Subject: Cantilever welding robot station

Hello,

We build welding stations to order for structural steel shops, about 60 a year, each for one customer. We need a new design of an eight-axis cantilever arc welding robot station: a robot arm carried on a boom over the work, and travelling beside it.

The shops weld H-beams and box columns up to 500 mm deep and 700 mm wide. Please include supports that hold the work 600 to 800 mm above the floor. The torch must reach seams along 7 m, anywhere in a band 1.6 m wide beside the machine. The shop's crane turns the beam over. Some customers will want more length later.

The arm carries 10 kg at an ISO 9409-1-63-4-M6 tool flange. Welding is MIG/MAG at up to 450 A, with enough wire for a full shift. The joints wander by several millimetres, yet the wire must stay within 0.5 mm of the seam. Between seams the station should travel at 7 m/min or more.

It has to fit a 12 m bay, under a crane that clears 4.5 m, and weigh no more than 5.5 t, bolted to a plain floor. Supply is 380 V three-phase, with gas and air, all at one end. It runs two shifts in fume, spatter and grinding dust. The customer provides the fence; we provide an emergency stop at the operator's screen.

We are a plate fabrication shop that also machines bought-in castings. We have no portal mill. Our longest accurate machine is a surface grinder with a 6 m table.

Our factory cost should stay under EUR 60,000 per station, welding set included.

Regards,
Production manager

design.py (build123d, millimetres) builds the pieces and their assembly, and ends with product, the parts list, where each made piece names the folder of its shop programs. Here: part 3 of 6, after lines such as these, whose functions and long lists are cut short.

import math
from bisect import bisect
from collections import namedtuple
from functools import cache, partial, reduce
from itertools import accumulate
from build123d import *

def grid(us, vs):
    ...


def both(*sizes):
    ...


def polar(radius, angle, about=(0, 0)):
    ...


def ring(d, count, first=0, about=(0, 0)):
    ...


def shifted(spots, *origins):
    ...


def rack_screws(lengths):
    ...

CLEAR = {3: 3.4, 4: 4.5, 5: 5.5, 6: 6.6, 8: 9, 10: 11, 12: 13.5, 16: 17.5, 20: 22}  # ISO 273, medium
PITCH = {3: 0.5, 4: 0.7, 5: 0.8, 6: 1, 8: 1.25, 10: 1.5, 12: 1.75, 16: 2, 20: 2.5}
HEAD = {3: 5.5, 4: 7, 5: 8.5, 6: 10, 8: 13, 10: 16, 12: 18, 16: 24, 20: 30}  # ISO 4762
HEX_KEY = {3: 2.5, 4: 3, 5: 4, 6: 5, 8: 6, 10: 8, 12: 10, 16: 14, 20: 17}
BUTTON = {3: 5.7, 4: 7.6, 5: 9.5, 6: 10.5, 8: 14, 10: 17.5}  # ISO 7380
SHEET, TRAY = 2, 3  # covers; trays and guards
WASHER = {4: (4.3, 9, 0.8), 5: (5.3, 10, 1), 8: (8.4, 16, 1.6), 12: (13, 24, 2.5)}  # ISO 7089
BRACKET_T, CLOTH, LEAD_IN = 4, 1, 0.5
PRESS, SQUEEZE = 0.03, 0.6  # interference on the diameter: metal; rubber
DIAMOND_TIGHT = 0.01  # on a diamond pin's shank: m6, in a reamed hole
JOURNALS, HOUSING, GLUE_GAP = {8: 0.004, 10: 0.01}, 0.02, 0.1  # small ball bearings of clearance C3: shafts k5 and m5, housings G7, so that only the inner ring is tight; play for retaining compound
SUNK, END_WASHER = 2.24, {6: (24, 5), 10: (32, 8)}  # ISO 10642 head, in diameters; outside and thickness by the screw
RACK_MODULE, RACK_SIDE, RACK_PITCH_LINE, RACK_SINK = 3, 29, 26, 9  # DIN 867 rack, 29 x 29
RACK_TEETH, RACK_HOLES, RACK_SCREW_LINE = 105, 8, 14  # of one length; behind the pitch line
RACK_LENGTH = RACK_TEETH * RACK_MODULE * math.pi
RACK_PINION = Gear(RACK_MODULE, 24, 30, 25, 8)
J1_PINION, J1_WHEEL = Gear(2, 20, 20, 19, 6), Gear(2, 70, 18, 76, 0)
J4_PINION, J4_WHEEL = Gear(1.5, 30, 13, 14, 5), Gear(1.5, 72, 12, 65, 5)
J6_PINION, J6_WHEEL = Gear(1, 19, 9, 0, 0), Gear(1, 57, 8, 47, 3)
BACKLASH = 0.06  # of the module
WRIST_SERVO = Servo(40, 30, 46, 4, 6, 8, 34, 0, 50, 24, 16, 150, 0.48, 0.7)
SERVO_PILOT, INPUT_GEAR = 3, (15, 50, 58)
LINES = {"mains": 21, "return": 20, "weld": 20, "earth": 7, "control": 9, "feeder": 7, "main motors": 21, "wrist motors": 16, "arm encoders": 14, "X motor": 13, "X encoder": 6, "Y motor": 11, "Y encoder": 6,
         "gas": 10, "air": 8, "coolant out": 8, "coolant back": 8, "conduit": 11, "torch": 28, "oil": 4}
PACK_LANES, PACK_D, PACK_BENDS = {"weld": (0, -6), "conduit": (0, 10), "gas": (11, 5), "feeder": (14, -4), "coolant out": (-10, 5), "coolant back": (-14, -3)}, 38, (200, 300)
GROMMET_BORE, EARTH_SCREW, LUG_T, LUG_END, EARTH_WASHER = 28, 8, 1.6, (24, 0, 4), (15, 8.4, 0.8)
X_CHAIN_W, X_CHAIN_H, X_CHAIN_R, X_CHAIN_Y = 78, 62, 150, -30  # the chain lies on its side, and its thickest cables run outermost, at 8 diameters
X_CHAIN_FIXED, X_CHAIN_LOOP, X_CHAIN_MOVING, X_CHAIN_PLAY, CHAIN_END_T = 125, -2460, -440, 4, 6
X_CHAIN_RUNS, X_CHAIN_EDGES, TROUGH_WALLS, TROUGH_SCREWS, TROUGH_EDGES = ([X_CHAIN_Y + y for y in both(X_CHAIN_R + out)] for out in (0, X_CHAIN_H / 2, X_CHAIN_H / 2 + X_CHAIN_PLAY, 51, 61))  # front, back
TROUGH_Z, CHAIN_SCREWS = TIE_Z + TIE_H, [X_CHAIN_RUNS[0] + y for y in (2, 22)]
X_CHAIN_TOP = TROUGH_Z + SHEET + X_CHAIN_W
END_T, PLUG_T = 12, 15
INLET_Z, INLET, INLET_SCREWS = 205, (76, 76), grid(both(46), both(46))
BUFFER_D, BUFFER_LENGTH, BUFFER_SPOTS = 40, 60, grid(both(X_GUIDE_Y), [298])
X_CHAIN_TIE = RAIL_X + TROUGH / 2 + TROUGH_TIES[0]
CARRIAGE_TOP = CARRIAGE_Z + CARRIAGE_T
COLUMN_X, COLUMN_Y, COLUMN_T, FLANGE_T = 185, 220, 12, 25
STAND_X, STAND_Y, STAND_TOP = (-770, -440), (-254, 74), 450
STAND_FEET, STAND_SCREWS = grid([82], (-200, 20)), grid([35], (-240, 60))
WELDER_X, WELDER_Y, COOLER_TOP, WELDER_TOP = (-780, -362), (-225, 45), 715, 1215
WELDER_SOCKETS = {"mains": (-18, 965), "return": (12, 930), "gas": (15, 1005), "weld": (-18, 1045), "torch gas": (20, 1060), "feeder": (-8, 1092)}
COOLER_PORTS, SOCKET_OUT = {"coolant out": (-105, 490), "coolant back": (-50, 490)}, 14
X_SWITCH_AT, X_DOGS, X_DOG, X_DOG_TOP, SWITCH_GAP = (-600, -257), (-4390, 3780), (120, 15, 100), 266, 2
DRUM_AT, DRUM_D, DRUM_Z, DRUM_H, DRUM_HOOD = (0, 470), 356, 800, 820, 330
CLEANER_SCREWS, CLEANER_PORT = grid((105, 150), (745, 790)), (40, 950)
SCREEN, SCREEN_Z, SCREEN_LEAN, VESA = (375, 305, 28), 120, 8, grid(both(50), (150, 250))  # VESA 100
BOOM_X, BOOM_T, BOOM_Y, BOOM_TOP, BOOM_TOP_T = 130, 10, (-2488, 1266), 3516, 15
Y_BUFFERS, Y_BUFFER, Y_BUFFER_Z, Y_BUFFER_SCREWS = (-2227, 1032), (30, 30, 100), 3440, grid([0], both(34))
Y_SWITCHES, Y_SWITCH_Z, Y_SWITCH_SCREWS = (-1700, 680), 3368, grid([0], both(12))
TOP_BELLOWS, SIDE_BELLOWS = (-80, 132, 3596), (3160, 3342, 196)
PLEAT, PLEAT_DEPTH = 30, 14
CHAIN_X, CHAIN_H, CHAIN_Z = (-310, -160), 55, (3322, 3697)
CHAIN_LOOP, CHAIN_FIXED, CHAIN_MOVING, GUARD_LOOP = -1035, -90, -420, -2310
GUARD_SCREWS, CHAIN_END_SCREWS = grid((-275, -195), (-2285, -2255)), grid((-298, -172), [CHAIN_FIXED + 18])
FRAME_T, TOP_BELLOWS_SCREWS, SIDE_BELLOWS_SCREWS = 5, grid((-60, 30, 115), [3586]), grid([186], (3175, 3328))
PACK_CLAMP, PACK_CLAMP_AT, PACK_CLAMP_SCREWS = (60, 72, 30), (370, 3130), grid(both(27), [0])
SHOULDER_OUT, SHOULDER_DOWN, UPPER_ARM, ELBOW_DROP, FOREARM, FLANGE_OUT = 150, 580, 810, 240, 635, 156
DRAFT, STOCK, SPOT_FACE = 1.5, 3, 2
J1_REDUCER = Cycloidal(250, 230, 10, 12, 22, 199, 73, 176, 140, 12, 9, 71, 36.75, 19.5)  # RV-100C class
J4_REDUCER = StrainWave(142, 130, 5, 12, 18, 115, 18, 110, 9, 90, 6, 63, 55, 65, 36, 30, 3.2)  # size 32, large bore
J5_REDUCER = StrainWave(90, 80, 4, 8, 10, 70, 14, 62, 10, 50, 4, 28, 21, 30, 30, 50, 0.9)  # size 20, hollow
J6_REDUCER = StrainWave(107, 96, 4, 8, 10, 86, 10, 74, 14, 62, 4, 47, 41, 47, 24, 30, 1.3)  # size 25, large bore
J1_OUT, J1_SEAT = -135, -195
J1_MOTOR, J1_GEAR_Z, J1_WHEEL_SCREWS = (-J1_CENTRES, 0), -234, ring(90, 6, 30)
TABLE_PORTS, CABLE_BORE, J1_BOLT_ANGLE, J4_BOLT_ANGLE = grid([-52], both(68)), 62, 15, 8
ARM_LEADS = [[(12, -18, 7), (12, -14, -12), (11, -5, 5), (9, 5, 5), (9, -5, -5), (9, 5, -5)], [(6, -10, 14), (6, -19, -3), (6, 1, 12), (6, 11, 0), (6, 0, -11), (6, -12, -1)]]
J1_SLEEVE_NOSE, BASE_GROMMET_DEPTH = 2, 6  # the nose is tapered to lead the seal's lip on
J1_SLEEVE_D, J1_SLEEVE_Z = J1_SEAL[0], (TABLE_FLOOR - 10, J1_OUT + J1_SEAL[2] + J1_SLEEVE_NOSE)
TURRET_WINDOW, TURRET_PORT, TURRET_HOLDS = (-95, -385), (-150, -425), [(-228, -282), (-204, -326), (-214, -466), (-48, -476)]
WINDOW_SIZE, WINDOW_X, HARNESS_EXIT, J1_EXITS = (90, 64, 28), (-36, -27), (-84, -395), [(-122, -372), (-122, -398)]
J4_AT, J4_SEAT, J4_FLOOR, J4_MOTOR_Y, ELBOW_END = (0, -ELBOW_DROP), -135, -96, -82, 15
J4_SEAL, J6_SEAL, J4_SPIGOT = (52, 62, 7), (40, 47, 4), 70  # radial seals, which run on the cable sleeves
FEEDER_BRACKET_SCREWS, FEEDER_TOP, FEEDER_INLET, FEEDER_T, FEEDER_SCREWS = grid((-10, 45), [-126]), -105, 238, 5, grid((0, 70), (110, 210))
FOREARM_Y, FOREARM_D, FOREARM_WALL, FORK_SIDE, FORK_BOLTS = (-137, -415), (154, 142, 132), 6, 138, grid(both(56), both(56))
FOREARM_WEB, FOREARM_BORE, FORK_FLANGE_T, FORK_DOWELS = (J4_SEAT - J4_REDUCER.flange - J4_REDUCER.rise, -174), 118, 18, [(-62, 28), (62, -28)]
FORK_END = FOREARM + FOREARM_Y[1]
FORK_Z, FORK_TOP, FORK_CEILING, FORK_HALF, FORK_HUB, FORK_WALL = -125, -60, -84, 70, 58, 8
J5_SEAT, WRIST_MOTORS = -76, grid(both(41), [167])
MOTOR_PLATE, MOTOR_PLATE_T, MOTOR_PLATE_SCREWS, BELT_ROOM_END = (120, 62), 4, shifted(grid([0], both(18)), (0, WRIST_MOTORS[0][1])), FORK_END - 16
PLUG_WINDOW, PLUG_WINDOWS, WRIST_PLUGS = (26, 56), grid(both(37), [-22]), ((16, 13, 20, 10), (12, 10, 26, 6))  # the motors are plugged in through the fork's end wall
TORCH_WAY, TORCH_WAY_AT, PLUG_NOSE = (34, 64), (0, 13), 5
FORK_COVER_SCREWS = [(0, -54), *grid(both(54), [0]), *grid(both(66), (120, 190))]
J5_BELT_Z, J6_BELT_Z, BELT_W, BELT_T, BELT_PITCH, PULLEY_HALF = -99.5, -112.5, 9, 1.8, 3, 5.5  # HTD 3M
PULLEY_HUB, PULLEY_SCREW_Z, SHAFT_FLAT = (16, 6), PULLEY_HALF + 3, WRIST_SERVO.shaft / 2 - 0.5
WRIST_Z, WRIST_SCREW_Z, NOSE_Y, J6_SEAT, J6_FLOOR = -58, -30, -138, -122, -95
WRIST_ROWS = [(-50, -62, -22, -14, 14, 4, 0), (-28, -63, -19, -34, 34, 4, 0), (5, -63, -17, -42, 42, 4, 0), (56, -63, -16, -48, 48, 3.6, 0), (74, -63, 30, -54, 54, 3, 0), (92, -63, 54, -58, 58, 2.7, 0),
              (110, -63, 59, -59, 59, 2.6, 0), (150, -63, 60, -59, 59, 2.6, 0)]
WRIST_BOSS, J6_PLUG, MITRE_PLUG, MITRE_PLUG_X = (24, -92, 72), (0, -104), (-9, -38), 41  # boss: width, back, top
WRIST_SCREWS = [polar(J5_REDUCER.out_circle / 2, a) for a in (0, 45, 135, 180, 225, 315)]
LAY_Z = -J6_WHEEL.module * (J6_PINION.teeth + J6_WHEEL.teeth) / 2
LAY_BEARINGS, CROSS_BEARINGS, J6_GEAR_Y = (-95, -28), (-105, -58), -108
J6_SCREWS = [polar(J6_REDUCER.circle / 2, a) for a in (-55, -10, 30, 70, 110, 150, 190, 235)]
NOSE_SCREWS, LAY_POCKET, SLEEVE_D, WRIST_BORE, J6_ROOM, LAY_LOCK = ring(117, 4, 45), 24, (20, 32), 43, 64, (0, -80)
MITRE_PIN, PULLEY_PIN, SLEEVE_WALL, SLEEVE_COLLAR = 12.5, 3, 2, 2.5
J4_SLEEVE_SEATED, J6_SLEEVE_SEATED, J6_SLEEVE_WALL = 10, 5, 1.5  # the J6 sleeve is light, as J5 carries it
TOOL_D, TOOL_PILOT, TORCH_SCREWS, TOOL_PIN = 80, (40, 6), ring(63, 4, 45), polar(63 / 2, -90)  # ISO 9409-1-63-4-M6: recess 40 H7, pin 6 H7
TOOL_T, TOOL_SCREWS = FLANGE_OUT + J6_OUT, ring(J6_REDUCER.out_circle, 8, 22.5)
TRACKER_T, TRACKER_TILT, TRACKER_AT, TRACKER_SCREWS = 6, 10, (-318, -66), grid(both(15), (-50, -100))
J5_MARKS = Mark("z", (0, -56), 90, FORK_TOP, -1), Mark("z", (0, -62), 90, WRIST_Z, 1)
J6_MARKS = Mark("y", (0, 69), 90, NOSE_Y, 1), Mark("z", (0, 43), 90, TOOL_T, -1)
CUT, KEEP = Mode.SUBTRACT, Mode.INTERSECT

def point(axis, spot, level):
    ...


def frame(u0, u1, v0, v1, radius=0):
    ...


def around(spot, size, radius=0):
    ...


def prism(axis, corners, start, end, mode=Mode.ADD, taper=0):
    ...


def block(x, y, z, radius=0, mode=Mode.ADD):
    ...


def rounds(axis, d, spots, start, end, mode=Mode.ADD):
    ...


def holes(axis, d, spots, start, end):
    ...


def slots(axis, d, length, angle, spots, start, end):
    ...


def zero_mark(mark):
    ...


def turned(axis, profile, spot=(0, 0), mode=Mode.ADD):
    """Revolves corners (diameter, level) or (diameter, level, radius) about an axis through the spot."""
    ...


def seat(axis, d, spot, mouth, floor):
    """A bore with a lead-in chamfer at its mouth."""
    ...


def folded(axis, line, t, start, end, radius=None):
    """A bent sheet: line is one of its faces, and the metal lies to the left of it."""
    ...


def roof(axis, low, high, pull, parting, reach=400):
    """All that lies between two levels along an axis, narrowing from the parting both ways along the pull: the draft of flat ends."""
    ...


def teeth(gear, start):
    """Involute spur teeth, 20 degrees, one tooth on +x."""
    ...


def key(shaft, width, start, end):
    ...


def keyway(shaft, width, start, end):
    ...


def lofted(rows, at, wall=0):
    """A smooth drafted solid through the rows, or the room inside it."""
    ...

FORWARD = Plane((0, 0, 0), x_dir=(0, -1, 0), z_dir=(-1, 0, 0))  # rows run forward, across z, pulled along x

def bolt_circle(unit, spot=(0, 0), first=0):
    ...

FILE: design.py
FORK_PAD = around((0, WRIST_MOTORS[0][1]), (MOTOR_PLATE[0] + 2, MOTOR_PLATE[1] + 8), 7)
FORK_WINDOWS = [around(TORCH_WAY_AT, TORCH_WAY, 16), *(around(spot, PLUG_WINDOW, 6) for spot in PLUG_WINDOWS)]


def fork_plan(inset, end):
    """The fork seen from below: a hub that widens to the motors."""
    half, hub = FORK_HALF - inset, FORK_HUB - inset
    return [(-hub, -hub, hub - 1), (hub, -hub, hub - 1), (hub, 45, 60), (half, 100, 60), (half, end, 8), (-half, end, 8), (-half, 100, 60), (-hub, 45, 60)]


@cache
def fork_body():
    bottom = FORK_Z - STOCK
    with BuildPart() as fork:
        prism("z", frame(*both(FORK_HALF + 3), FORK_END - 22, FORK_END + 5.8, 4), bottom, FORK_SIDE / 2, taper=1.2)
        prism("y", frame(*both(FORK_HALF + 4), 2 * bottom, FORK_SIDE / 2 + 0.5, 18), 0, FORK_END + 20, KEEP)
        prism("z", fork_plan(0, FORK_END), bottom, FORK_TOP, taper=1.2)
        add(fork_cheeks())
    return fork.part


@cache
def fork_cheeks():
    """Two cheeks that hold the motors, with the torch cable's channel between them."""
    with BuildPart() as cheeks:
        prism("z", [(0, 80), (FORK_HALF - 0.3, 139, 8), (FORK_HALF - 0.3, FORK_END), (0.3 - FORK_HALF, FORK_END), (0.3 - FORK_HALF, 139, 8)], FORK_Z - STOCK, 62, taper=1.2)
        prism("x", [(76, FORK_Z), (FORK_END, FORK_Z), (FORK_END, 60), (FORK_END - 21, 60), (135, 16, 25), (76, FORK_TOP - 4)], -100, 100, KEEP)
        prism("y", [(-15.2, -19, 14), (15.2, -19, 14), (16.2, 14, 3), (46, 18, 26), (49, 80), (-49, 80), (-46, 18, 26), (-16.2, 14, 3)], 50, FORK_END + 5, CUT)
    return cheeks.part


@cache
def fork_room():
    with BuildPart() as room:
        prism("z", fork_plan(FORK_WALL, BELT_ROOM_END), FORK_Z - STOCK, FORK_CEILING - 2)
        for x, y in WRIST_MOTORS:
            prism("z", frame(x - 21, x + 21, y - 24, y + 32, 4), FORK_CEILING - 3, 9)
        rounds("z", J5_REDUCER.pilot - 8, [(0, 0)], FORK_CEILING - 3, FORK_TOP + STOCK)
    return room.part


def make_fork():
    with BuildPart() as fork:
        add(fork_body())
        add(fork_room(), mode=CUT)
        block((-100, 100), (-100, 300), (FORK_Z - STOCK, FORK_Z), mode=CUT)
        prism("z", FORK_PAD, FORK_CEILING - 3, FORK_CEILING, CUT)
        holes("z", 5, MOTOR_PLATE_SCREWS, FORK_CEILING, FORK_CEILING + 10)
        holes("z", 3, FORK_COVER_SCREWS, FORK_Z, FORK_Z + 7)
        holes("z", J5_REDUCER.d + 2, [(0, 0)], J5_SEAT, FORK_TOP)
        seat("z", J5_REDUCER.pilot + 0.04, (0, 0), J5_SEAT, FORK_CEILING - 3)
        holes("z", J5_REDUCER.screw, bolt_circle(J5_REDUCER), FORK_CEILING - 3, J5_SEAT)
        block((-100, 100), (FORK_END, FORK_END + 20), (-200, 100), mode=CUT)
        for corners in FORK_WINDOWS:
            prism("y", corners, FORK_END - 24, FORK_END, CUT)
        zero_mark(J5_MARKS[0])
        holes("y", 8, FORK_BOLTS, FORK_END - 14, FORK_END)
        holes("y", 6, FORK_DOWELS, FORK_END - 9, FORK_END)
    return fork.part


def make_belt_cover():
    with BuildPart() as cover:
        prism("z", fork_plan(0.5, FORK_END - 4), -SHEET, 0)
        holes("z", CLEAR[3], FORK_COVER_SCREWS, -SHEET, 0)
    return cover.part


def make_motor_plate():
    """Its slots tension both belts."""
    screws = shifted(ring(WRIST_SERVO.circle, 2, 135), *WRIST_MOTORS)
    with BuildPart() as plate:
        prism("z", around((0, WRIST_MOTORS[0][1]), MOTOR_PLATE, 6), -MOTOR_PLATE_T, 0)
        holes("z", WRIST_SERVO.pilot + 0.3, WRIST_MOTORS, -MOTOR_PLATE_T, 0)
        holes("z", CLEAR[4], screws[1:3], -MOTOR_PLATE_T, 0)
        slots("z", CLEAR[4], 6, 0, [(x + math.copysign(3, x), y) for x, y in screws[::3]], -MOTOR_PLATE_T, 0)
        slots("z", CLEAR[5], 4, 90, MOTOR_PLATE_SCREWS, -MOTOR_PLATE_T, 0)
    return plate.part


J5_OUT = J5_SEAT + J5_REDUCER.flange + J5_REDUCER.rise


@cache
def wrist_body():
    with BuildPart() as wrist:
        add(lofted(WRIST_ROWS, FORWARD))
        for end in both(WRIST_BOSS[0] / 2):
            prism("x", frame(NOSE_Y - 10, WRIST_BOSS[1], 40, WRIST_BOSS[2], 5), 0, end, taper=DRAFT)
        add(roof("y", NOSE_Y - STOCK - 1, 42, "x", 0), mode=KEEP)
    return wrist.part


@cache
def wrist_room():
    """The J6 reducer's room, and the torch cable's way on from it."""
    flange, gears, way = (d - 2 * STOCK for d in (J6_REDUCER.d, J6_ROOM, WRIST_BORE))
    with BuildPart() as room:
        turned("y", [(0, NOSE_Y - 10), (flange, NOSE_Y - 10), (flange, J6_SEAT - STOCK, 2), (gears, J6_SEAT - STOCK), (gears, J6_FLOOR - STOCK, 2), (way, J6_FLOOR - STOCK), (way, -50, 8), (0, -50)])
    return room.part


def make_wrist_head():
    lay = (0, LAY_Z)
    with BuildPart() as wrist:
        add(wrist_body())
        add(wrist_room(), mode=CUT)
        block((-60, 60), (-160, 60), (WRIST_Z - 10, WRIST_Z), mode=CUT)
        seat("z", J5_REDUCER.out + 0.04, (0, 0), WRIST_Z, J5_OUT)
        holes("z", SLEEVE_D[1] + 0.04, [(0, 0)], J5_OUT, J5_OUT + 3)
        holes("z", 22, [(0, 0)], J5_OUT, LAY_Z + 10)
        holes("z", CLEAR[4], WRIST_SCREWS, J5_OUT, WRIST_SCREW_Z)
        holes("z", 8, WRIST_SCREWS, WRIST_SCREW_Z, 0)
        holes("y", 200, [(0, 0)], NOSE_Y - 10, NOSE_Y)
        holes("y", J6_REDUCER.d + 1, [(0, 0)], NOSE_Y, J6_SEAT)
        seat("y", J6_REDUCER.pilot + 0.04, (0, 0), J6_SEAT, J6_SEAT + J6_REDUCER.depth + 1)
        holes("y", J6_ROOM, [(0, 0)], J6_SEAT, J6_FLOOR)
        seat("y", J6_SEAL[1], (0, 0), J6_FLOOR, J6_FLOOR + J6_SEAL[2])
        holes("y", WRIST_BORE, [(0, 0)], J6_FLOOR, -50)
        holes("y", LAY_POCKET, [lay], NOSE_Y, J6_FLOOR)
        holes("y", 22 + HOUSING, [lay], J6_FLOOR, LAY_BEARINGS[1] + 6)
        holes("y", 21.5, [lay], J6_FLOOR, LAY_BEARINGS[1] + 6.6)  # the reamer's run-out
        holes("y", 20, [lay], J6_FLOOR, 0)
        holes("y", J6_REDUCER.screw, J6_SCREWS, J6_SEAT, J6_SEAT + 7)
        holes("y", 3, NOSE_SCREWS, NOSE_Y, NOSE_Y + 7)
        holes("z", 4, [LAY_LOCK], WRIST_Z, LAY_Z)
        holes("z", 8, [J6_PLUG], WRIST_BOSS[2] - 12, WRIST_BOSS[2])  # grease in at the top, out at the side
        holes("z", 6.8, [J6_PLUG], 0, WRIST_BOSS[2])
        holes("x", 6, [MITRE_PLUG], MITRE_PLUG_X - 8, 60)
        holes("x", 5, [MITRE_PLUG], 0, 60)
        zero_mark(J5_MARKS[1])
        zero_mark(J6_MARKS[0])
    return wrist.part


def make_nose_cover():
    with BuildPart() as cover:
        prism("y", frame(-58, 58, WRIST_Z + 1, 58, 42), -SHEET, 0)
        holes("y", J6_REDUCER.out + 1, [(0, 0)], -SHEET, 0)
        holes("y", CLEAR[3], NOSE_SCREWS, -SHEET, 0)
    return cover.part


def make_tracker_bracket():
    (y, z), back = TRACKER_AT, -FLANGE_OUT
    with BuildPart() as bracket:
        folded("x", [polar(125, -90 - TRACKER_TILT, (y, z)), (y, z), (back - TRACKER_T, z), (back - TRACKER_T, TOOL_D / 2)][::-1], TRACKER_T, *both(TOOL_D / 2), radius=10)
        for way in (-1, 1):
            prism("y", [(way * 22, TOOL_D / 2), (way * TOOL_D / 2, TOOL_D / 2), (way * TOOL_D / 2, 22)], back - TRACKER_T, back, CUT)
        holes("y", TOOL_PILOT[0], [(0, 0)], back - TRACKER_T, back)
        holes("y", 6, [TOOL_PIN], back - TRACKER_T, back)
        holes("y", CLEAR[6], TORCH_SCREWS, back - TRACKER_T, back)
        add(TRACKER * tracker_holes(), mode=CUT)
    return bracket.part


TRACKER = Pos(0, *TRACKER_AT) * Rot(-TRACKER_TILT, 0, 0)


def tracker_holes():
    with BuildPart() as drills:
        rounds("y", CLEAR[5], TRACKER_SCREWS, -1, TRACKER_T + 1)
    return drills.part


# ---- Turned pieces, all. Profiles are (diameter, level) from the lower end up, outside and inside.
def chamfered(d, low, high, way=1):
    edge = d - way * 2 * LEAD_IN
    return [(edge, low), (d, low + LEAD_IN), (d, high - LEAD_IN), (edge, high)]


def gear_blank(gear):
    tip = gear.module * (gear.teeth + 2)
    return [(tip, 0), (tip, gear.width)], chamfered(gear.bore, 0, gear.width, -1)


def cable_sleeve(unit, seal, tail, face, wall, seated):
    """A tube through a reducer: its collar lies on the output's face, the seal runs on its tail, and its mouth is flared for the cable."""
    d, bore, head, collar, top = seal[0], seal[0] - 2 * wall, unit.mouth - GLUE_GAP, unit.mouth + 2 * SLEEVE_COLLAR, face + SLEEVE_WALL
    flare = wall - 0.7
    return ([(d - 0.6, tail), (d, tail + 1), (d, face - seated - 1), (head, face - seated), (head, face), (collar, face), (collar, top)],
            [(bore + 2 * flare, tail), (bore + flare, tail + 0.8), (bore + 0.4 * flare, tail + 2.2), (bore, tail + 4.5), (bore, top - LEAD_IN), (bore + 2 * LEAD_IN, top)])


LAY_LENGTH, LAY_JOURNAL, CROSS_JOURNAL, CROSS_SEAT = -6 - J6_GEAR_Y, 10 + JOURNALS[10], 8 + JOURNALS[8], 16 + HOUSING
LAY_NECK = LAY_BEARINGS[1] + 5.8 - J6_GEAR_Y
LAY_SHAFT = [*gear_blank(J6_PINION)[0], (13, J6_PINION.width), (13, LAY_BEARINGS[0] - J6_GEAR_Y), (LAY_JOURNAL, LAY_BEARINGS[0] - J6_GEAR_Y), (LAY_JOURNAL, LAY_NECK - 0.5), (9, LAY_NECK), (6, LAY_NECK), (6, LAY_LENGTH - 0.5), (5, LAY_LENGTH)]
CROSS_FOOT = J6_BELT_Z - 7
CROSS_SHAFT = [(7, CROSS_FOOT), (CROSS_JOURNAL, CROSS_FOOT + 0.5), (CROSS_JOURNAL, LAY_Z - 15), (6, LAY_Z - 15), (6, LAY_Z - 6.5), (5, LAY_Z - 6)]
SLEEVE = ([(SLEEVE_D[0] - 1, CROSS_BEARINGS[0]), (SLEEVE_D[0], CROSS_BEARINGS[0] + 0.5), (SLEEVE_D[0], J5_OUT), (SLEEVE_D[1], J5_OUT), (SLEEVE_D[1], J5_OUT + 2.5), (SLEEVE_D[1] - 1, J5_OUT + 3)],
          [(16.6, CROSS_BEARINGS[0]), (CROSS_SEAT, CROSS_BEARINGS[0] + 0.3), (CROSS_SEAT, CROSS_BEARINGS[0] + 5), (14, CROSS_BEARINGS[0] + 5), (14, CROSS_BEARINGS[1]), (CROSS_SEAT, CROSS_BEARINGS[1]), (CROSS_SEAT, J5_OUT + 2.7), (16.6, J5_OUT + 3)])
SPACER_LENGTH, SPACER_HOLE = LAY_BEARINGS[1] - LAY_BEARINGS[0] - 6, (0, LAY_LOCK[1] - LAY_BEARINGS[0] - 6)
SPACER = (chamfered(21.9, 0, SPACER_LENGTH), [(19, 0), (19, SPACER_LENGTH)])
COLLAR_LENGTH = 7
COLLAR = (chamfered(12.5, 0, COLLAR_LENGTH), [(6.1, 0), (6.1, COLLAR_LENGTH)])

J1_SLEEVE = ([*chamfered(J1_SLEEVE_D, *J1_SLEEVE_Z)[:2], (J1_SLEEVE_D, J1_SLEEVE_Z[1] - J1_SLEEVE_NOSE), (J1_SLEEVE_D - J1_SLEEVE_NOSE, J1_SLEEVE_Z[1])], chamfered(CABLE_BORE, *J1_SLEEVE_Z, -1))
J4_SLEEVE = cable_sleeve(J4_REDUCER, J4_SEAL, J4_SEAT - J4_MOTOR_Y - 5, J4_REDUCER.flange + J4_REDUCER.rise + 4, SLEEVE_WALL, J4_SLEEVE_SEATED)
J6_SLEEVE = cable_sleeve(J6_REDUCER, J6_SEAL, J6_SEAT - J6_FLOOR - J6_SEAL[2] - 5, J6_REDUCER.flange + J6_REDUCER.rise, J6_SLEEVE_WALL, J6_SLEEVE_SEATED)
TOOL_BORE, TOOL_RECESS = J6_SEAL[0] - 3, J6_REDUCER.mouth + 2 * SLEEVE_COLLAR + 0.2
TOOL_FLANGE = (chamfered(TOOL_D, -2, TOOL_T), [(J6_REDUCER.out + 1, -2), (J6_REDUCER.out + 0.04, -1.5), (J6_REDUCER.out + 0.04, 0), (TOOL_RECESS, 0), (TOOL_RECESS, SLEEVE_WALL), (TOOL_BORE, SLEEVE_WALL),
                                               (TOOL_BORE, TOOL_T - TOOL_PILOT[1]), (TOOL_PILOT[0], TOOL_T - TOOL_PILOT[1]), (TOOL_PILOT[0], TOOL_T - LEAD_IN), (TOOL_PILOT[0] + 2 * LEAD_IN, TOOL_T)])


def lathed(outside, inside=None):
    turned("z", outside + (inside or [(0, outside[0][1]), (0, outside[-1][1])])[::-1])


@cache
def spur(gear):
    with BuildPart() as wheel:
        teeth(gear, 0)
        turned("z", gear_blank(gear)[1] + [(0, gear.width), (0, 0)], mode=CUT)
        if gear.key:
            keyway(gear.bore, gear.key, 0, gear.width)
    return wheel.part


def make_j1_pinion():
    return spur(J1_PINION)


def make_j1_wheel():
    with BuildPart() as wheel:
        add(spur(J1_WHEEL))
        holes("z", CLEAR[5], J1_WHEEL_SCREWS, 0, J1_WHEEL.width)
    return wheel.part


def make_j4_pinion():
    return spur(J4_PINION)


def make_j4_wheel():
    return spur(J4_WHEEL)


def make_j6_wheel():
    return spur(J6_WHEEL)


def make_lay_shaft():
    with BuildPart() as shaft:
        teeth(J6_PINION, 0)
        lathed([(13, 0), *LAY_SHAFT[3:]])
        holes("x", 2, [(0, -MITRE_PIN - J6_GEAR_Y)], -5, 5)
    return shaft.part


def make_cross_shaft():
    with BuildPart() as shaft:
        lathed(CROSS_SHAFT)
        holes("x", 2, [(0, LAY_Z - MITRE_PIN)], -5, 5)
        holes("x", PULLEY_PIN, [(0, J6_BELT_Z)], -5, 5)
    return shaft.part


def make_bearing_sleeve():
    with BuildPart() as tube:
        lathed(*SLEEVE)
    return tube.part


def make_bearing_spacer():
    """A screw through the wrist head stands in its hole, and so holds the lay shaft against the mitre's thrust."""
    with BuildPart() as spacer:
        lathed(*SPACER)
        holes("y", 4.1, [SPACER_HOLE], 0, 11)
    return spacer.part


def make_mitre_collar():
    """Between the pinned mitre and the bearing's inner ring."""
    with BuildPart() as collar:
        lathed(*COLLAR)
    return collar.part


def make_j1_sleeve():
    """Turns with the turret, and keeps the cables off the spinning centre gear; the seal runs on its upper end."""
    with BuildPart() as tube:
        lathed(*J1_SLEEVE)
    return tube.part


def make_j4_sleeve():
    """Turns with the forearm, and keeps the cables off the wave generator."""
    with BuildPart() as tube:
        lathed(*J4_SLEEVE)
    return tube.part


def make_j6_sleeve():
    """Turns with the torch, and keeps its cable off the wave generator; the tool flange clamps its collar."""
    with BuildPart() as tube:
        lathed(*J6_SLEEVE)
    return tube.part


def make_tool_flange():
    with BuildPart() as flange:
        lathed(*TOOL_FLANGE)
        holes("z", CLEAR[4], TOOL_SCREWS, 0, TOOL_T)
        holes("z", 8, TOOL_SCREWS, TOOL_T - 5, TOOL_T)
        holes("z", 6, [*TORCH_SCREWS, TOOL_PIN], 0, TOOL_T)
        zero_mark(J6_MARKS[1])
    return flange.part


# ---- Bought parts: each function gives a shape, or a shape and its tapped holes.
def tapped(axis, d, spots, mouth, floor):
    """Cuts tapped holes, and lists them."""
    holes(axis, d, spots, mouth, floor)
    return [{"male": False, "d": d, "pitch": PITCH[d], "from": list(point(axis, s, mouth)), "to": list(point(axis, s, floor))} for s in spots]


def hex_socket(af, floor, top):
    prism("z", ring(af / math.cos(math.pi / 6), 6), floor, top, CUT)


@cache
def cap_screw(d, length):
    with BuildPart() as screw:
        turned("z", [(0, -length), (d, -length), (d, 0), (HEAD[d], 0), (HEAD[d], d), (0, d)])
        hex_socket(HEX_KEY[d], 0.45 * d, d)
    return screw.part


@cache
def button_screw(d, length):
    with BuildPart() as screw:
        turned("z", [(0, -length), (d, -length), (d, 0), (BUTTON[d], 0), (BUTTON[d], 0.15 * d), (0.9 * d, 0.55 * d), (0, 0.55 * d)])
        hex_socket(0.6 * d, 0.2 * d, d)
    return screw.part


@cache
def sunk_screw(d, length):
    with BuildPart() as screw:
        turned("z", [(0, -length), (d, -length), (d, (1 - SUNK) * d / 2), (SUNK * d, 0), (0, 0)])
        hex_socket(0.6 * d, -0.44 * d, 0)
    return screw.part


def sunk_washer(d):
    outer, thick = END_WASHER[d]
    with BuildPart() as washer:
        turned("z", [(CLEAR[d], 0), (outer, 0), (outer, thick), (SUNK * d, thick), (CLEAR[d], thick - (SUNK * d - CLEAR[d]) / 2)])
    return washer.part


def grommet(bore, depth, lines=()):
    """A rubber plug with its collar on z = 0, and a hole for each cable."""
    with BuildPart() as plug:
        turned("z", [(0, -depth), (bore - 2, -depth), (bore + SQUEEZE, 2 - depth), (bore + SQUEEZE, 0), (bore + 6, 0), (bore + 6, 3), (0, 3)])
        for d, u, v in lines:
            holes("z", d, [(u, v)], -depth, 3)
    return plug.part


def edge_trim(width, height, radius, depth):
    """A rubber lining for a window in a plate, with its collar on z = 0."""
    grown = lambda more: around((0, 0), (width + more, height + more), radius + more / 2)
    with BuildPart() as trim:
        prism("z", grown(SQUEEZE), -depth, 0)
        prism("z", grown(6), 0, 3)
        prism("z", grown(-4), -depth, 3, CUT)
    return trim.part


def window_insert():
    """Shuts the turret's window, and grips the harness at the end of its twisting length."""
    with BuildPart() as insert:
        prism("x", around(TURRET_WINDOW, [size + SQUEEZE for size in WINDOW_SIZE], WINDOW_SIZE[2] + SQUEEZE / 2), *WINDOW_X)
        holes("x", 30, [HARNESS_EXIT], *WINDOW_X)
        for leads, spot in zip(ARM_LEADS, J1_EXITS):
            holes("x", leads[0][0], [spot], *WINDOW_X)
    return insert.part


def pack_clamp():
    depth, width, height = PACK_CLAMP
    with BuildPart() as clamp:
        block((-depth, 0), both(width / 2), both(height / 2), 4)
        turned("z", [(0, -height / 2), (PACK_D + 8, -height / 2), (PACK_D, -5, 12), (PACK_D, 5, 12), (PACK_D + 8, height / 2), (0, height / 2)], (-depth / 2, 0), CUT)
        threads = tapped("x", 6, PACK_CLAMP_SCREWS, 0, -16)
    return clamp.part, threads


def vent_plug():
    return set_screw(8, 8), [{"male": True, "d": 8, "pitch": PITCH[8], "from": [0, 0, 0], "to": [0, 0, -8]}]


def socket_at(servo, encoder_lead):
    """The middle of a motor's power or encoder socket."""
    return (0, 0.5 * servo.flange, -servo.stator - servo.brake - 0.4 * servo.cap) if encoder_lead else (0, 0.65 * servo.flange, 1 + 0.175 * servo.flange - servo.stator)


def wrist_socket(encoder_lead):
    _, y, z = socket_at(WRIST_SERVO, encoder_lead)
    holes("y", WRIST_PLUGS[encoder_lead][3], [(0, z)], y - PLUG_NOSE, y)


def wrist_plug(encoder_lead):
    (width, height, length, nose), (_, y, z) = WRIST_PLUGS[encoder_lead], socket_at(WRIST_SERVO, encoder_lead)
    with BuildPart() as plug:
        prism("y", around((0, z), (width, height), 4), y, y + length)
        rounds("y", nose + PRESS, [(0, z)], y - PLUG_NOSE, y)
    return plug.part


def cable_lug():
    with BuildPart() as lug:
        rounds("z", 16, [(0, 0)], 0, LUG_T)
        block((0, 12), both(4), (0, LUG_T))
        block((10, LUG_END[0]), both(4), (0, 2 * LUG_END[2]), 1)
        holes("z", WASHER[EARTH_SCREW][0], [(0, 0)], 0, LUG_T)
    return lug.part


def insert_nut():
    with BuildPart() as nut:
        prism("z", ring(11.5, 6), 0, 5.2)
        turned("z", [(0, 5.2), (9.4, 5.2), (8, 7), (0, 7)])
        holes("z", 6, [(0, 0)], 0, 7)
    return nut.part


def set_screw(d, length):
    with BuildPart() as screw:
        rounds("z", d, [(0, 0)], -length, 0)
        hex_socket(d / 2, -0.4 * length, 0)
    return screw.part


def tube(outer, bore, length):
    with BuildPart() as part:
        rounds("z", outer, [(0, 0)], 0, length)
        if bore:
            holes("z", bore, [(0, 0)], 0, length)
    return part.part


def diamond_pin(d, length, head, play):
    """A round shank, and a head that is relieved along x: only its two lands bear."""
    land, neck, shank, over_lands = d / 8, length - head, d + DIAMOND_TIGHT, d - play
    with BuildPart() as pin:
        lathed([*chamfered(shank, 0, length)[:2], (shank, neck), (over_lands, neck), *chamfered(over_lands, 0, length)[2:]])
        for way in (-1, 1):
            prism("z", [(way * land, -d / 2), (way * d, -d / 2), (way * d, d / 2), (way * land, d / 2), (way * d / 3, 0)], neck, length, CUT)
    return pin.part


def o_ring(bore, cord):
    with BuildPart() as part:
        Torus((bore + cord) / 2, cord / 2)
    return part.part


def guide_section(guide, play=0):
    half, high = guide.width / 2 + play, guide.height + play
    side = [(half, 0), (half, 0.28 * guide.height), (half - 5, 0.4 * guide.height), (half - 5, 0.62 * guide.height), (half, 0.76 * guide.height), (half, high - 3), (half - 3, high)]
    return side + [(-y, z) for y, z in side[::-1]]


def guide_rail(guide, length, stations):
    with BuildPart() as rail:
        prism("x", guide_section(guide), -length / 2, length / 2)
        holes("z", CLEAR[guide.screw], grid(stations, [0]), 0, guide.height)
        holes("z", HEAD[guide.screw] + 2, grid(stations, [0]), guide.height - guide.sink, guide.height)
    return rail.part


def guide_block(guide):
    top, half, waist = guide.block_height, guide.block_length / 2, 0.36 * guide.block_width
    with BuildPart() as runner:
        block(both(guide.flange_length / 2), both(guide.block_width / 2), (top - 18, top))
        prism("x", frame(-waist, waist, 0.16 * top, top - 2, 3), -half, half)  # body, end caps and wipers
        prism("x", guide_section(guide, 0.04), -half, half, CUT)
        threads = tapped("z", guide.block_screw, guide.block_holes, top, top - 18)
    return runner.part, threads


@cache
def rack():
    """Teeth toward -y, the pitch line on y = 0, half a gap at each end."""
    pitch, slope = math.pi * RACK_MODULE, math.tan(math.radians(20))
    gap = lambda y: pitch / 4 + BACKLASH * RACK_MODULE / 2 - y * slope
    tip, root = -RACK_MODULE, 1.25 * RACK_MODULE
    flanks = [(k * pitch + side * gap(y), y) for k in range(RACK_TEETH + 1) for side, y in ((-1, tip), (-1, root), (1, root), (1, tip))][2:-2]
    with BuildPart() as bar:
        prism("z", [(0, RACK_PITCH_LINE), (0, root), *flanks, (RACK_LENGTH, root), (RACK_LENGTH, RACK_PITCH_LINE)], 0, RACK_SIDE)
        holes("z", CLEAR[8], grid(rack_screws(1), [RACK_SCREW_LINE]), 0, RACK_SIDE)
        holes("z", 14, grid(rack_screws(1), [RACK_SCREW_LINE]), RACK_SIDE - RACK_SINK, RACK_SIDE)
    return bar.part


def servo_housing(servo, start, end):
    side = servo.flange - 2
    prism("z", around((0, 0), (side, side), 0.14 * side), start, end)
    if servo.key:
        holes("z", HEAD[servo.screw] + 3, ring(servo.circle, 4, 45), start, end)
        for x, y in ring(servo.circle, 4, 45):
            prism("z", around((1.22 * x, 1.22 * y), (0.44 * abs(x) + HEAD[servo.screw] / 2,) * 2), start, end, CUT)


def servo_stator(servo, sealed=False):
    """Flange face on z = 0, shaft toward +z, sockets toward +y."""
    side, threads = servo.flange, []
    with BuildPart() as stator:
        servo_housing(servo, -servo.stator, -servo.foot)
        prism("z", around((0, 0), (side, side), 0.07 * side), -servo.foot, 0)
        rounds("z", servo.pilot, [(0, 0)], 0, SERVO_PILOT)
        block(both(0.2 * side), (0, 0.65 * side), (2 - servo.stator, 0.35 * side - servo.stator), 2)
        holes("z", 0.5 * side + 1, [(0, 0)], 8 - servo.stator, -servo.foot - 6)
        holes("z", servo.shaft + 5.06, [(0, 0)], -servo.stator, SERVO_PILOT)
        if sealed:
            turned("z", [(servo.pilot + 2, 0), (servo.pilot + 7.6, 0), (servo.pilot + 7.6, -1.55), (servo.pilot + 2, -1.55)], mode=CUT)
        if servo.key:
            holes("z", CLEAR[servo.screw], ring(servo.circle, 4, 45), -servo.foot, 0)
        else:
            threads = tapped("z", servo.screw, ring(servo.circle, 2, 45), 0, -servo.foot)
            wrist_socket(0)
    return stator.part, threads


def servo_brake(servo):
    back = -servo.stator - servo.brake
    with BuildPart() as brake:
        servo_housing(servo, back, -servo.stator)
        holes("z", servo.shaft + 6, [(0, 0)], back, -servo.stator)
        holes("z", 0.62 * servo.flange + 2, [(0, 0)], -servo.stator - 9.3, -servo.stator - 4.7)
    return brake.part


def servo_encoder(servo):
    top = -servo.stator - servo.brake
    with BuildPart() as encoder:
        d = 0.8 * servo.flange
        turned("z", [(0, top - servo.cap), (d - 4, top - servo.cap, 0.08 * d), (d, top), (d - 8, top), (d - 8, top - 10), (0, top - 10)])
        block(both(0.12 * servo.flange), (d / 2 - 3, 0.5 * servo.flange), (top - 0.8 * servo.cap, top - 3), 1)
        if servo is WRIST_SERVO:
            wrist_socket(1)
    return encoder.part


def servo_rotor(servo, collar=SERVO_PILOT + 1, end_screw=0):
    """Shaft, magnets, brake disc and code disc."""
    journal, back, threads = servo.shaft + 5, -servo.stator - servo.brake, []
    with BuildPart() as rotor:
        rounds("z", journal, [(0, 0)], back - 4, collar)
        rounds("z", servo.shaft, [(0, 0)], collar, servo.reach)
        rounds("z", 0.5 * servo.flange, [(0, 0)], 8.05 - servo.stator, -servo.foot - 6.05)
        rounds("z", 0.62 * servo.flange, [(0, 0)], -servo.stator - 9, -servo.stator - 5)
        rounds("z", 0.5 * servo.flange, [(0, 0)], back - 6, back - 4)
        if servo.key:
            key(servo.shaft, servo.key, collar + 1, servo.reach - 1)
        else:
            block((SHAFT_FLAT, servo.shaft), both(servo.shaft), (collar + 2, servo.reach), mode=CUT)
        if end_screw:
            threads = tapped("z", end_screw, [(0, 0)], servo.reach, servo.reach - 2.4 * end_screw)
    return rotor.part, threads


def planetary_case(box, servo):
    """Mounting face on z = 0, the motor above it and turned by 45 degrees."""
    adapter = box.length - 30
    with BuildPart() as case:
        prism("z", around((0, 0), (box.side, box.side), 8), 0, 12)
        turned("z", [(0, -box.nose_length), (box.nose - 4, -box.nose_length), (box.nose, 2 - box.nose_length), (box.nose, 0), (box.side - 10, 0), (box.side - 10, 0.55 * adapter), (box.side - 22, 0.6 * adapter), (box.side - 22, adapter), (0, adapter)])
        prism("z", [(*polar((servo.flange + 2) / math.sqrt(2), a), 7) for a in range(0, 360, 90)], adapter, box.length)
        holes("z", CLEAR[box.screw], ring(box.circle, 4, 45), 0, 12)
        holes("z", 40.06, [(0, 0)], -box.nose_length, box.length)
        holes("z", box.side - 29, [(0, 0)], 13, box.length - 52)
        holes("z", 51, [(0, 0)], box.length - 24.03, box.length - 17.97)
        holes("z", servo.pilot + 0.04, [(0, 0)], box.length - 5, box.length)
        threads = tapped("z", servo.screw, ring(servo.circle, 4), box.length, box.length - 14)
    return case.part, threads


def planetary_output(box):
    shoulder = -box.nose_length - 4
    end = shoulder - RACK_PINION.width + 1
    with BuildPart() as shaft:
        turned("z", [(0, end), (RACK_PINION.bore, end), (RACK_PINION.bore, shoulder), (40, shoulder), (40, 13.05), (box.side - 30, 13.05), (box.side - 30, box.length - 52.05), (0, box.length - 52.05)])
        key(RACK_PINION.bore, RACK_PINION.key, end + 1, shoulder - 1)
        threads = tapped("z", 10, [(0, 0)], end, end + 22)
    return shaft.part, threads


def clamp_hub(servo):
    """A planetary gearbox's input, in the motor's own place."""
    with BuildPart() as hub:
        turned("z", [(servo.shaft, 8), (40, 8), (40, 18), (50, 18), (50, 24), (40, 24), (40, 52), (0, 52), (0, servo.reach + 1), (servo.shaft, servo.reach + 1)])
        keyway(servo.shaft, servo.key, 8, servo.reach + 1)
    return hub.part


def input_gear(servo, longer=0):
    """A cycloidal reducer's input gear, keyed on the motor's shaft and screwed to its end."""
    (start, floor, end), reach = INPUT_GEAR, servo.reach + 1
    with BuildPart() as gear:
        turned("z", [(servo.shaft, start), (36, start), (36, end + longer), (11, end + longer), (11, floor), (CLEAR[6], floor), (CLEAR[6], reach), (servo.shaft, reach)])
        keyway(servo.shaft, servo.key, start, reach)
    return gear.part


def cycloidal_step(unit, rise, play):
    inner, low = unit.pilot - 26, rise - unit.length + 4 - play / 2
    return [(inner + play, low), (inner + play, 4 - play / 2), (unit.out + 4 + play, 4 - play / 2), (unit.out + 4 + play, 14 + play / 2), (unit.out + play, 14 + play / 2)]


def input_bore(unit):
    return 100.06 if unit.bore else 36.06


def cycloidal_case(unit, rise, first=0):
    """The flange's seat on z = 0, the output at z = rise."""
    with BuildPart() as case:
        turned("z", [(input_bore(unit), rise - unit.length), (input_bore(unit), rise - unit.length + 3.97), *cycloidal_step(unit, rise, 0.06), (unit.out + 0.06, rise - 6), (unit.out + 10, rise - 6), (unit.out + 10, unit.flange), (unit.d, unit.flange), (unit.d, 0), (unit.pilot, 0), (unit.pilot, rise - unit.length)])
        holes("z", CLEAR[unit.screw], bolt_circle(unit, first=first), 0, unit.flange)
    return case.part


def cycloidal_carrier(unit, rise, first=0):
    low = rise - unit.length
    with BuildPart() as carrier:
        turned("z", [(0, low + 4), *cycloidal_step(unit, rise, 0), (unit.out, rise), (0, rise)])
        holes("z", input_bore(unit), [(0, 0)], low, low + (18.05 if unit.bore else 46))
        holes("z", unit.bore or 20, [(0, 0)], low, rise)  # for the cables, or for the grease
        threads = tapped("z", unit.out_screw, ring(unit.out_circle, unit.out_count, first), rise, rise - 20)
    return carrier.part, threads


def j1_input():
    """The hollow centre gear of the J1 reducer, in the base's frame."""
    face = J1_GEAR_Z + J1_WHEEL.width
    with BuildPart() as hub:
        turned("z", [(J1_REDUCER.bore, face - 6), (J1_WHEEL.bore, face - 6), (J1_WHEEL.bore, face), (100, face), (100, J1_OUT - J1_REDUCER.length + 18), (J1_REDUCER.bore, J1_OUT - J1_REDUCER.length + 18)])
        threads = tapped("z", 5, J1_WHEEL_SCREWS, face, face + 12)
    return hub.part, threads


def wave_step(unit, play):
    inner = unit.pilot - 14
    return [(inner + play, -unit.depth + 3 - play / 2), (inner + play, 2 - play / 2), (unit.out + 3 + play, 2 - play / 2), (unit.out + 3 + play, unit.flange - 3 + play / 2), (unit.out + play, unit.flange - 3 + play / 2)]


def wave_case(unit, screws):
    """Circular spline and the crossed-roller bearing's outer ring; the seat on z = 0, the output toward +z."""
    with BuildPart() as case:
        turned("z", [(unit.shaft + 6.06, -unit.depth), (unit.shaft + 6.06, -unit.depth + 2.97), *wave_step(unit, 0.06), (unit.out + 0.06, unit.flange), (unit.d, unit.flange), (unit.d, 0), (unit.pilot, 0), (unit.pilot, -unit.depth)])
        holes("z", CLEAR[unit.screw], screws, 0, unit.flange)
    return case.part


def wave_output(unit, screws, spigot=0):
    """Flexspline and output ring."""
    top = unit.flange + unit.rise
    with BuildPart() as output:
        turned("z", [(unit.pilot - 17, -unit.depth + 3), *wave_step(unit, 0), (unit.out, top), (unit.mouth, top), (unit.mouth, top - 6), (unit.shaft + 1, top - 6), (unit.shaft + 1, 1), (unit.pilot - 17, 1)])
        if spigot:
            turned("z", [(unit.mouth, top), (spigot, top), (spigot, top + 4), (unit.mouth, top + 4)])
        threads = tapped("z", unit.out_screw, screws, top, top - 11)
    return output.part, threads


def wave_generator(unit, key_width, key_length):
    shoulder = -unit.depth - 4
    with BuildPart() as generator:
        turned("z", [(unit.bore, -unit.tail), (unit.shaft + PRESS, -unit.tail), (unit.shaft + PRESS, shoulder), (unit.shaft + 6, shoulder), (unit.shaft + 6, 3.05 - unit.depth), (unit.pilot - 17.1, 3.05 - unit.depth), (unit.pilot - 17.1, 0.95), (unit.shaft, 0.95), (unit.shaft, unit.flange), (unit.bore, unit.flange)])
        key(unit.shaft, key_width, shoulder - key_length, shoulder)
    return generator.part


def pulley_d(count):
    return round(count * BELT_PITCH / math.pi - 0.8, 1)


def pulley(count, bore, fixing):
    d, half, threads = pulley_d(count), BELT_W / 2 + 0.2, []
    with BuildPart() as wheel:
        turned("z", [(bore, -PULLEY_HALF), (d + 4, -PULLEY_HALF), (d + 4, -half), (d, -half), (d, half), (d + 4, half), (d + 4, PULLEY_HALF), (bore, PULLEY_HALF)])
        if fixing == "set screw":
            rounds("z", PULLEY_HUB[0], [(0, 0)], PULLEY_HALF, PULLEY_HALF + PULLEY_HUB[1])
            holes("z", bore, [(0, 0)], PULLEY_HALF, PULLEY_HALF + PULLEY_HUB[1])
            threads = tapped("x", 3, [(0, PULLEY_SCREW_Z)], PULLEY_HUB[0] / 2, SHAFT_FLAT)
        elif fixing == "key":
            keyway(bore, 4, -BELT_W, BELT_W)
        else:
            turned("z", [(bore, PULLEY_HALF), (10.4, PULLEY_HALF), (10.4, CROSS_BEARINGS[0] - J6_BELT_Z), (bore, CROSS_BEARINGS[0] - J6_BELT_Z)])
            holes("x", PULLEY_PIN, [(0, 0)], -d, d)
    return wheel.part, threads


def belt(motor, counts):
    """Round the joint's pulley at the origin and the motor's at that spot."""
    far, near = (pulley_d(count) / 2 for count in counts)
    way, spread = math.degrees(math.atan2(motor[1], motor[0])), math.degrees(math.acos((near - far) / math.hypot(*motor)))
    with BuildPart() as band:
        for more, mode in ((BELT_T, Mode.ADD), (0, CUT)):
            with BuildSketch(Plane.XY.offset(-BELT_W / 2)):
                with BuildLine():
                    a = ThreePointArc(*(polar(near + more, way + turn) for turn in (spread, 180, -spread)))
                    b = ThreePointArc(*(polar(far + more, way + turn, motor) for turn in (spread, 0, -spread)))
                    Line(a @ 0, b @ 0)
                    Line(a @ 1, b @ 1)
                make_face()
            extrude(amount=BELT_W, dir=(0, 0, 1), mode=mode)
    return band.part


def mitre_gear():
    with BuildPart() as gear:
        turned("z", [(6, -15), (10.4, -15), (10.4, -10.5), (17.2, -10.5), (17.2, -8.9), (11.2, -5.9), (6, -5.9)])
        holes("x", 2, [(0, -MITRE_PIN)], -10, 10)
    return gear.part


def buffer():
    with BuildPart() as part:
        turned("z", [(0, -END_T), (10, -END_T), (10, 0), (BUFFER_D, 0), (BUFFER_D, BUFFER_LENGTH, 5), (0, BUFFER_LENGTH)])
    return part.part, [{"male": True, "d": 10, "pitch": PITCH[10], "from": [0, 0, 0], "to": [0, 0, -END_T]}]


def y_buffer():
    with BuildPart() as part:
        prism("x", around((0, 0), Y_BUFFER[1:], 5), 0, Y_BUFFER[0])
        holes("x", CLEAR[8], Y_BUFFER_SCREWS, 0, 12)
        holes("x", 15, Y_BUFFER_SCREWS, 12, Y_BUFFER[0])
    return part.part


def y_switch():
    with BuildPart() as part:
        prism("x", around((0, 0), (34, 44), 3), 0, 22)
        holes("x", CLEAR[4], Y_SWITCH_SCREWS, 0, 22)
    return part.part


def x_switch():
    with BuildPart() as part:
        rounds("z", 12, [(0, 0)], X_DOG_TOP + SWITCH_GAP, CARRIAGE_TOP + 20)
    return part.part, panel_thread(12, True, CARRIAGE_TOP + 12, X_DOG_TOP + 8)


def chain_run(axis, sides, bottom, top, height, loop, lower, upper):
    """An energy chain's U, hollow for its cables."""
    for inset, mode, past in ((0, Mode.ADD, 0), (4, CUT, 1)):
        low, high, deep = bottom + inset, top - inset, height - 2 * inset
        radius = (high - low) / 2
        tip = loop - radius
        prism(axis, [(upper + past, high), (tip, high, radius), (tip, low, radius), (lower + past, low), (lower + past, low + deep), (tip + deep, low + deep, radius - deep), (tip + deep, high - deep, radius - deep), (upper + past, high - deep)],
              sides[0] + inset, sides[1] - inset, mode)


def x_chain():
    """Both runs and the loop slide on the trough's floor."""
    floor = TROUGH_Z + SHEET
    with BuildPart() as chain:
        chain_run("z", (floor, X_CHAIN_TOP), *X_CHAIN_EDGES, X_CHAIN_H, X_CHAIN_LOOP, X_CHAIN_FIXED, X_CHAIN_MOVING)
        block((X_CHAIN_FIXED, X_CHAIN_FIXED + 35), (X_CHAIN_EDGES[0], X_CHAIN_EDGES[0] + X_CHAIN_H), (floor, floor + 4))
        holes("z", CLEAR[5], grid([X_CHAIN_TIE], CHAIN_SCREWS), floor, floor + 4)
    return chain.part


def chain_end(x, y, z, d, screws):
    """The bracket at a chain's moving end."""
    with BuildPart() as bracket:
        block(x, y, z, 4)
        threads = tapped("z", d, screws, z[1], z[0])
    return bracket.part, threads


def y_chain():
    floor = CHAIN_Z[0]
    with BuildPart() as chain:
        chain_run("x", CHAIN_X, *CHAIN_Z, CHAIN_H, CHAIN_LOOP, CHAIN_FIXED, CHAIN_MOVING)
        block(CHAIN_X, (CHAIN_FIXED, CHAIN_FIXED + 32), (floor, floor + 4))
        holes("z", CLEAR[6], CHAIN_END_SCREWS, floor, floor + 4)
    return chain.part


def bellows(section, cap, slide):
    """Pleated cloth from the end frame to the slide, open toward the boom; section gives its outline so far inside its crests."""
    start = cap + math.copysign(FRAME_T, slide - cap)
    count = 2 * round(abs(slide - start) / PLEAT)
    folds = [(start + (slide - start) * k / count, PLEAT_DEPTH * (k % 2)) for k in range(count + 1)]
    return Solid.make_loft([Wire.make_polygon([point("y", spot, y) for spot in section(deep) + section(deep + CLOTH)[::-1]]) for y, deep in folds], ruled=True)


def top_bellows(cap, slide):
    (left, right, top), foot = TOP_BELLOWS, BOOM_TOP + 0.5
    return bellows(lambda deep: [(left + deep, foot), (left + deep, top - deep), (right - deep, top - deep), (right - deep, foot)], cap, slide)


def side_bellows(cap, slide):
    (low, high, out), foot = SIDE_BELLOWS, BOOM_X + 0.5
    return bellows(lambda deep: [(foot, high - deep), (out - deep, high - deep), (out - deep, low + deep), (foot, low + deep)], cap, slide)


def inlet():
    with BuildPart() as part:
        prism("x", around((0, 0), (108, 108), 8), 0, 5)
        prism("x", around((0, 0), (INLET[0] - 4, INLET[1] - 4), 6), -30, 22)
        prism("x", around((0, 0), (58, 58), 4), 6, 22, CUT)
        holes("x", CLEAR[5], INLET_SCREWS, 0, 5)
    return part.part


def case_details(levels):
    """The seam of a welding unit's front panel, and the screws of its side."""
    (x0, x1), (y0, y1) = WELDER_X, WELDER_Y
    for y, way in ((y0, 1), (y1, -1)):
        prism("y", frame(x1 - 32, x1 - 30, levels[0] - 24, levels[-1] + 20), y, y + 2 * way, CUT)
        rounds("y", 10, grid([x1 - 21], levels) + grid((x0 + 22, x0 + 185), levels[:1]) + grid([x0 + 22], levels[1:2]), y, y - 2 * way)


def cooler():
    (x0, x1), (y0, y1) = WELDER_X, WELDER_Y
    with BuildPart() as part:
        block(WELDER_X, WELDER_Y, (STAND_TOP, COOLER_TOP), 12)
        for x in STAND_X:
            block((x + 20, x + 50), (STAND_Y[0] + 2, STAND_Y[1] - 2), (STAND_TOP, STAND_TOP + 4))
        holes("z", CLEAR[6], shifted(STAND_SCREWS, *grid(STAND_X, [0])), STAND_TOP, STAND_TOP + 4)
        slots("y", 7, 150, 0, grid([x1 - 125], range(STAND_TOP + 60, STAND_TOP + 190, 16)), y0, y0 + 3)
        rounds("x", 22, list(COOLER_PORTS.values()), x1, x1 + SOCKET_OUT)
        case_details((STAND_TOP + 30, COOLER_TOP - 20))
        rounds("y", 10, [(x0 + 185, COOLER_TOP - 20)], y0, y0 - 2)
        block((x0 + 10, x1 - 10), (y0 + 10, y1 - 10), (COOLER_TOP, COOLER_TOP + 6), 8)
    return part.part


def power_source():
    (x0, x1), (y0, y1) = WELDER_X, WELDER_Y
    with BuildPart() as part:
        prism("y", [(x0, COOLER_TOP + 6), (x1, COOLER_TOP + 6), (x1, WELDER_TOP - 6), (x0 + 45, WELDER_TOP - 6, 15), (x0, WELDER_TOP - 170, 60)], y0, y1)
        fillet(part.edges().filter_by(Axis.Z), 12)
        slots("y", 36, 200, 90, grid((x0 + 60, x0 + 125), [COOLER_TOP + 185]), y0, y0 + 3)
        rounds("x", 44, [(y0 + 50, WELDER_TOP - 75)], x1, x1 + 16)
        rounds("x", 28, [(y0 + 110, WELDER_TOP - 125), (y0 + 120, WELDER_TOP - 55), (y0 + 190, WELDER_TOP - 125)], x1, x1 + 20)
        rounds("x", 24, list(WELDER_SOCKETS.values()), x1, x1 + SOCKET_OUT)
        case_details((COOLER_TOP + 32, COOLER_TOP + 305, WELDER_TOP - 40))
        slots("y", 24, 60, 0, [(x0 + 105, WELDER_TOP - 62)], y0, y0 + 15)  # grip
    return part.part


def power_source_lid():
    (x0, x1), (y0, y1) = WELDER_X, WELDER_Y
    with BuildPart() as part:
        block((x0 + 62, x1 - 2), (y0 + 2, y1 - 2), (WELDER_TOP - 6, WELDER_TOP + 6), 12)
        chamfer(part.edges().group_by(Axis.Z)[-1], 6)
    return part.part


def lugged_box(x, y, top, screws):
    with BuildPart() as part:
        block(x, y, (CARRIAGE_TOP, top), 4)
        block((x[0] + 15, x[1] - 15), (y[0] - 25, y[1] + 25), (CARRIAGE_TOP, CARRIAGE_TOP + 4))
        holes("z", CLEAR[6], screws, CARRIAGE_TOP, CARRIAGE_TOP + 4)
    return part.part


def wire_drum():
    with BuildPart() as part:
        turned("z", [(0, 0), (DRUM_D, 0), (DRUM_D, DRUM_H), (DRUM_D - 10, DRUM_H), (DRUM_D - 10, 0.7 * DRUM_H), (0.55 * DRUM_D, 0.7 * DRUM_H), (0.55 * DRUM_D, 10), (0, 10)])
    return part.part


def drum_hood():
    with BuildPart() as part:
        turned("z", [(DRUM_D, -12), (DRUM_D + 5, -12), (DRUM_D + 5, 3), (90, DRUM_HOOD), (14, DRUM_HOOD), (14, DRUM_HOOD - 3), (86, DRUM_HOOD - 3), (DRUM_D - 8, 6), (DRUM_D - 8, 0), (DRUM_D, 0)])
    return part.part


def cleaner_stand():
    wall = -COLUMN_Y
    with BuildPart() as part:
        prism("y", frame(88, 168, 728, 808, 6), wall - 8, wall)
        holes("y", CLEAR[8], CLEANER_SCREWS, wall - 8, wall)
        block((116, 139), (wall - 75, wall), (757, 780))
        block((-20, 139), (wall - 98, wall - 75), (757, 780))
        block((15, 45), (wall - 98, wall - 75), (780, 812))
    return part.part


def cleaner():
    """Reamer, wire cutter and sprayer."""
    with BuildPart() as part:
        block((-25, 85), (-330, -245), (905, 1110), 5)
        block((-22, 78), (-326, -250), (1110, 1190), 5)
        block((-5, 80), (-326, -250), (812, 905), 5)
        block((0, 50), (-352, -330), (960, 1090), 5)
        rounds("z", 34, [(28, -290)], 1190, 1200)
        holes("z", 24, [(28, -290)], 1150, 1200)
    return part.part


def cleaner_valves():
    with BuildPart() as part:
        block((-100, -25), (-326, -250), (910, 1105), 5)
    return part.part


def cleaner_tray():
    with BuildPart() as part:
        prism("z", frame(-100, 50, -380, -270, 8), 757, 700, taper=14)
        prism("z", frame(-97, -24, -377, -273, 6), 757, 704, CUT, 14)
    return part.part


def screen():
    width, height, depth = SCREEN
    with BuildPart() as part:
        prism("y", frame(-width / 2, width / 2, SCREEN_Z, SCREEN_Z + height, 6), 0, depth)
        prism("y", frame(12 - width / 2, width / 2 - 12, SCREEN_Z + 16, SCREEN_Z + height - 12), depth - 1.5, depth, CUT)
        threads = tapped("y", 4, VESA, 0, 10)
    return part.part, threads


def panel_thread(d, male, start, end):
    return [{"male": male, "d": d, "pitch": 1 if d < 20 else 1.5, "from": [0, 0, start], "to": [0, 0, end]}]


def panel_nut(d):
    with BuildPart() as nut:
        prism("z", ring(1.15 * d + 5, 6), -4, 0)
        holes("z", d, [(0, 0)], -4, 0)
    return nut.part, panel_thread(d, False, 0, -4)


def panel_button(d, head, height):
    with BuildPart() as part:
        turned("z", [(0, -22), (d - 2, -22), (d - 2, -12), (d, -12), (d, 0), (d + 6, 0), (d + 6, 0.2 * height), (0.7 * d, 0.2 * height), (0.7 * d, 0.6 * height), (head, 0.6 * height), (head, height, 0.25 * height), (0, height)])
    return part.part, panel_thread(d, True, 0, -12)


def harness_plug(d):
    with BuildPart() as part:
        turned("z", [(0, -19), (d - 2, -19), (d - 2, -12), (d, -12), (d, 0), (d + 8, 0), (d + 8, 22), (d - 2, 26), (d - 6, 44), (0, 44)])
    return part.part, panel_thread(d, True, 0, -12)


def return_socket():
    with BuildPart() as part:
        turned("z", [(0, -34), (22, -34), (22, -20), (32, -20), (32, 0), (44, 0), (44, 8), (15, 8), (15, -14), (0, -14)])
    return part.part, panel_thread(32, True, 0, -20)


def standoff():
    with BuildPart() as part:
        prism("z", ring(6.3, 6), 0, 10)
        rounds("z", 3, [(0, 0)], -TRAY, 0)
        threads = tapped("z", 3, [(0, 0)], 10, 3)
    return part.part, threads + [{"male": True, "d": 3, "pitch": PITCH[3], "from": [0, 0, 0], "to": [0, 0, -TRAY]}]

def wire_feeder():
    low = J4_AT[1]
    with BuildPart() as part:
        prism("x", frame(82, 230, low - 25, FEEDER_TOP, 18), -24, 88)
        turned("x", [(0, 88), (150, 88), (146, 104, 6), (70, 104), (66, 122, 5), (0, 122)], (158, low + 35))
        rounds("y", LINES["torch"] + 6, [J4_AT], 60, 82)
        rounds("y", PACK_D + 6, [J4_AT], 200, FEEDER_INLET)
        rounds("z", 20, [(70, 100)], low - 70, low - 20)
        threads = tapped("z", 6, FEEDER_SCREWS, FEEDER_TOP, FEEDER_TOP - 12)
    return part.part, threads


def torch_mount():
    """Collision sensor and torch body, in the wrist's frame."""
    back, spigot, end = -FLANGE_OUT - TRACKER_T, TOOL_PILOT[0] - 0.03, TOOL_PILOT[1] - 1 - FLANGE_OUT
    with BuildPart() as part:
        turned("y", [(0, back), (TOOL_D, back), (TOOL_D, back - 62, 4), (48, back - 68), (48, back - 110), (40, back - 116), (40, back - 140, 4), (0, back - 140)])
        turned("y", [(0, back), (spigot, back), (spigot, end - LEAD_IN), (spigot - 2 * LEAD_IN, end), (0, end)])
        holes("y", CLEAR[6], TORCH_SCREWS, back, back - 10)
        holes("y", 11, TORCH_SCREWS, back - 10, back - 70)
        holes("y", 6.02, [TOOL_PIN], back, back - 8)
    return part.part
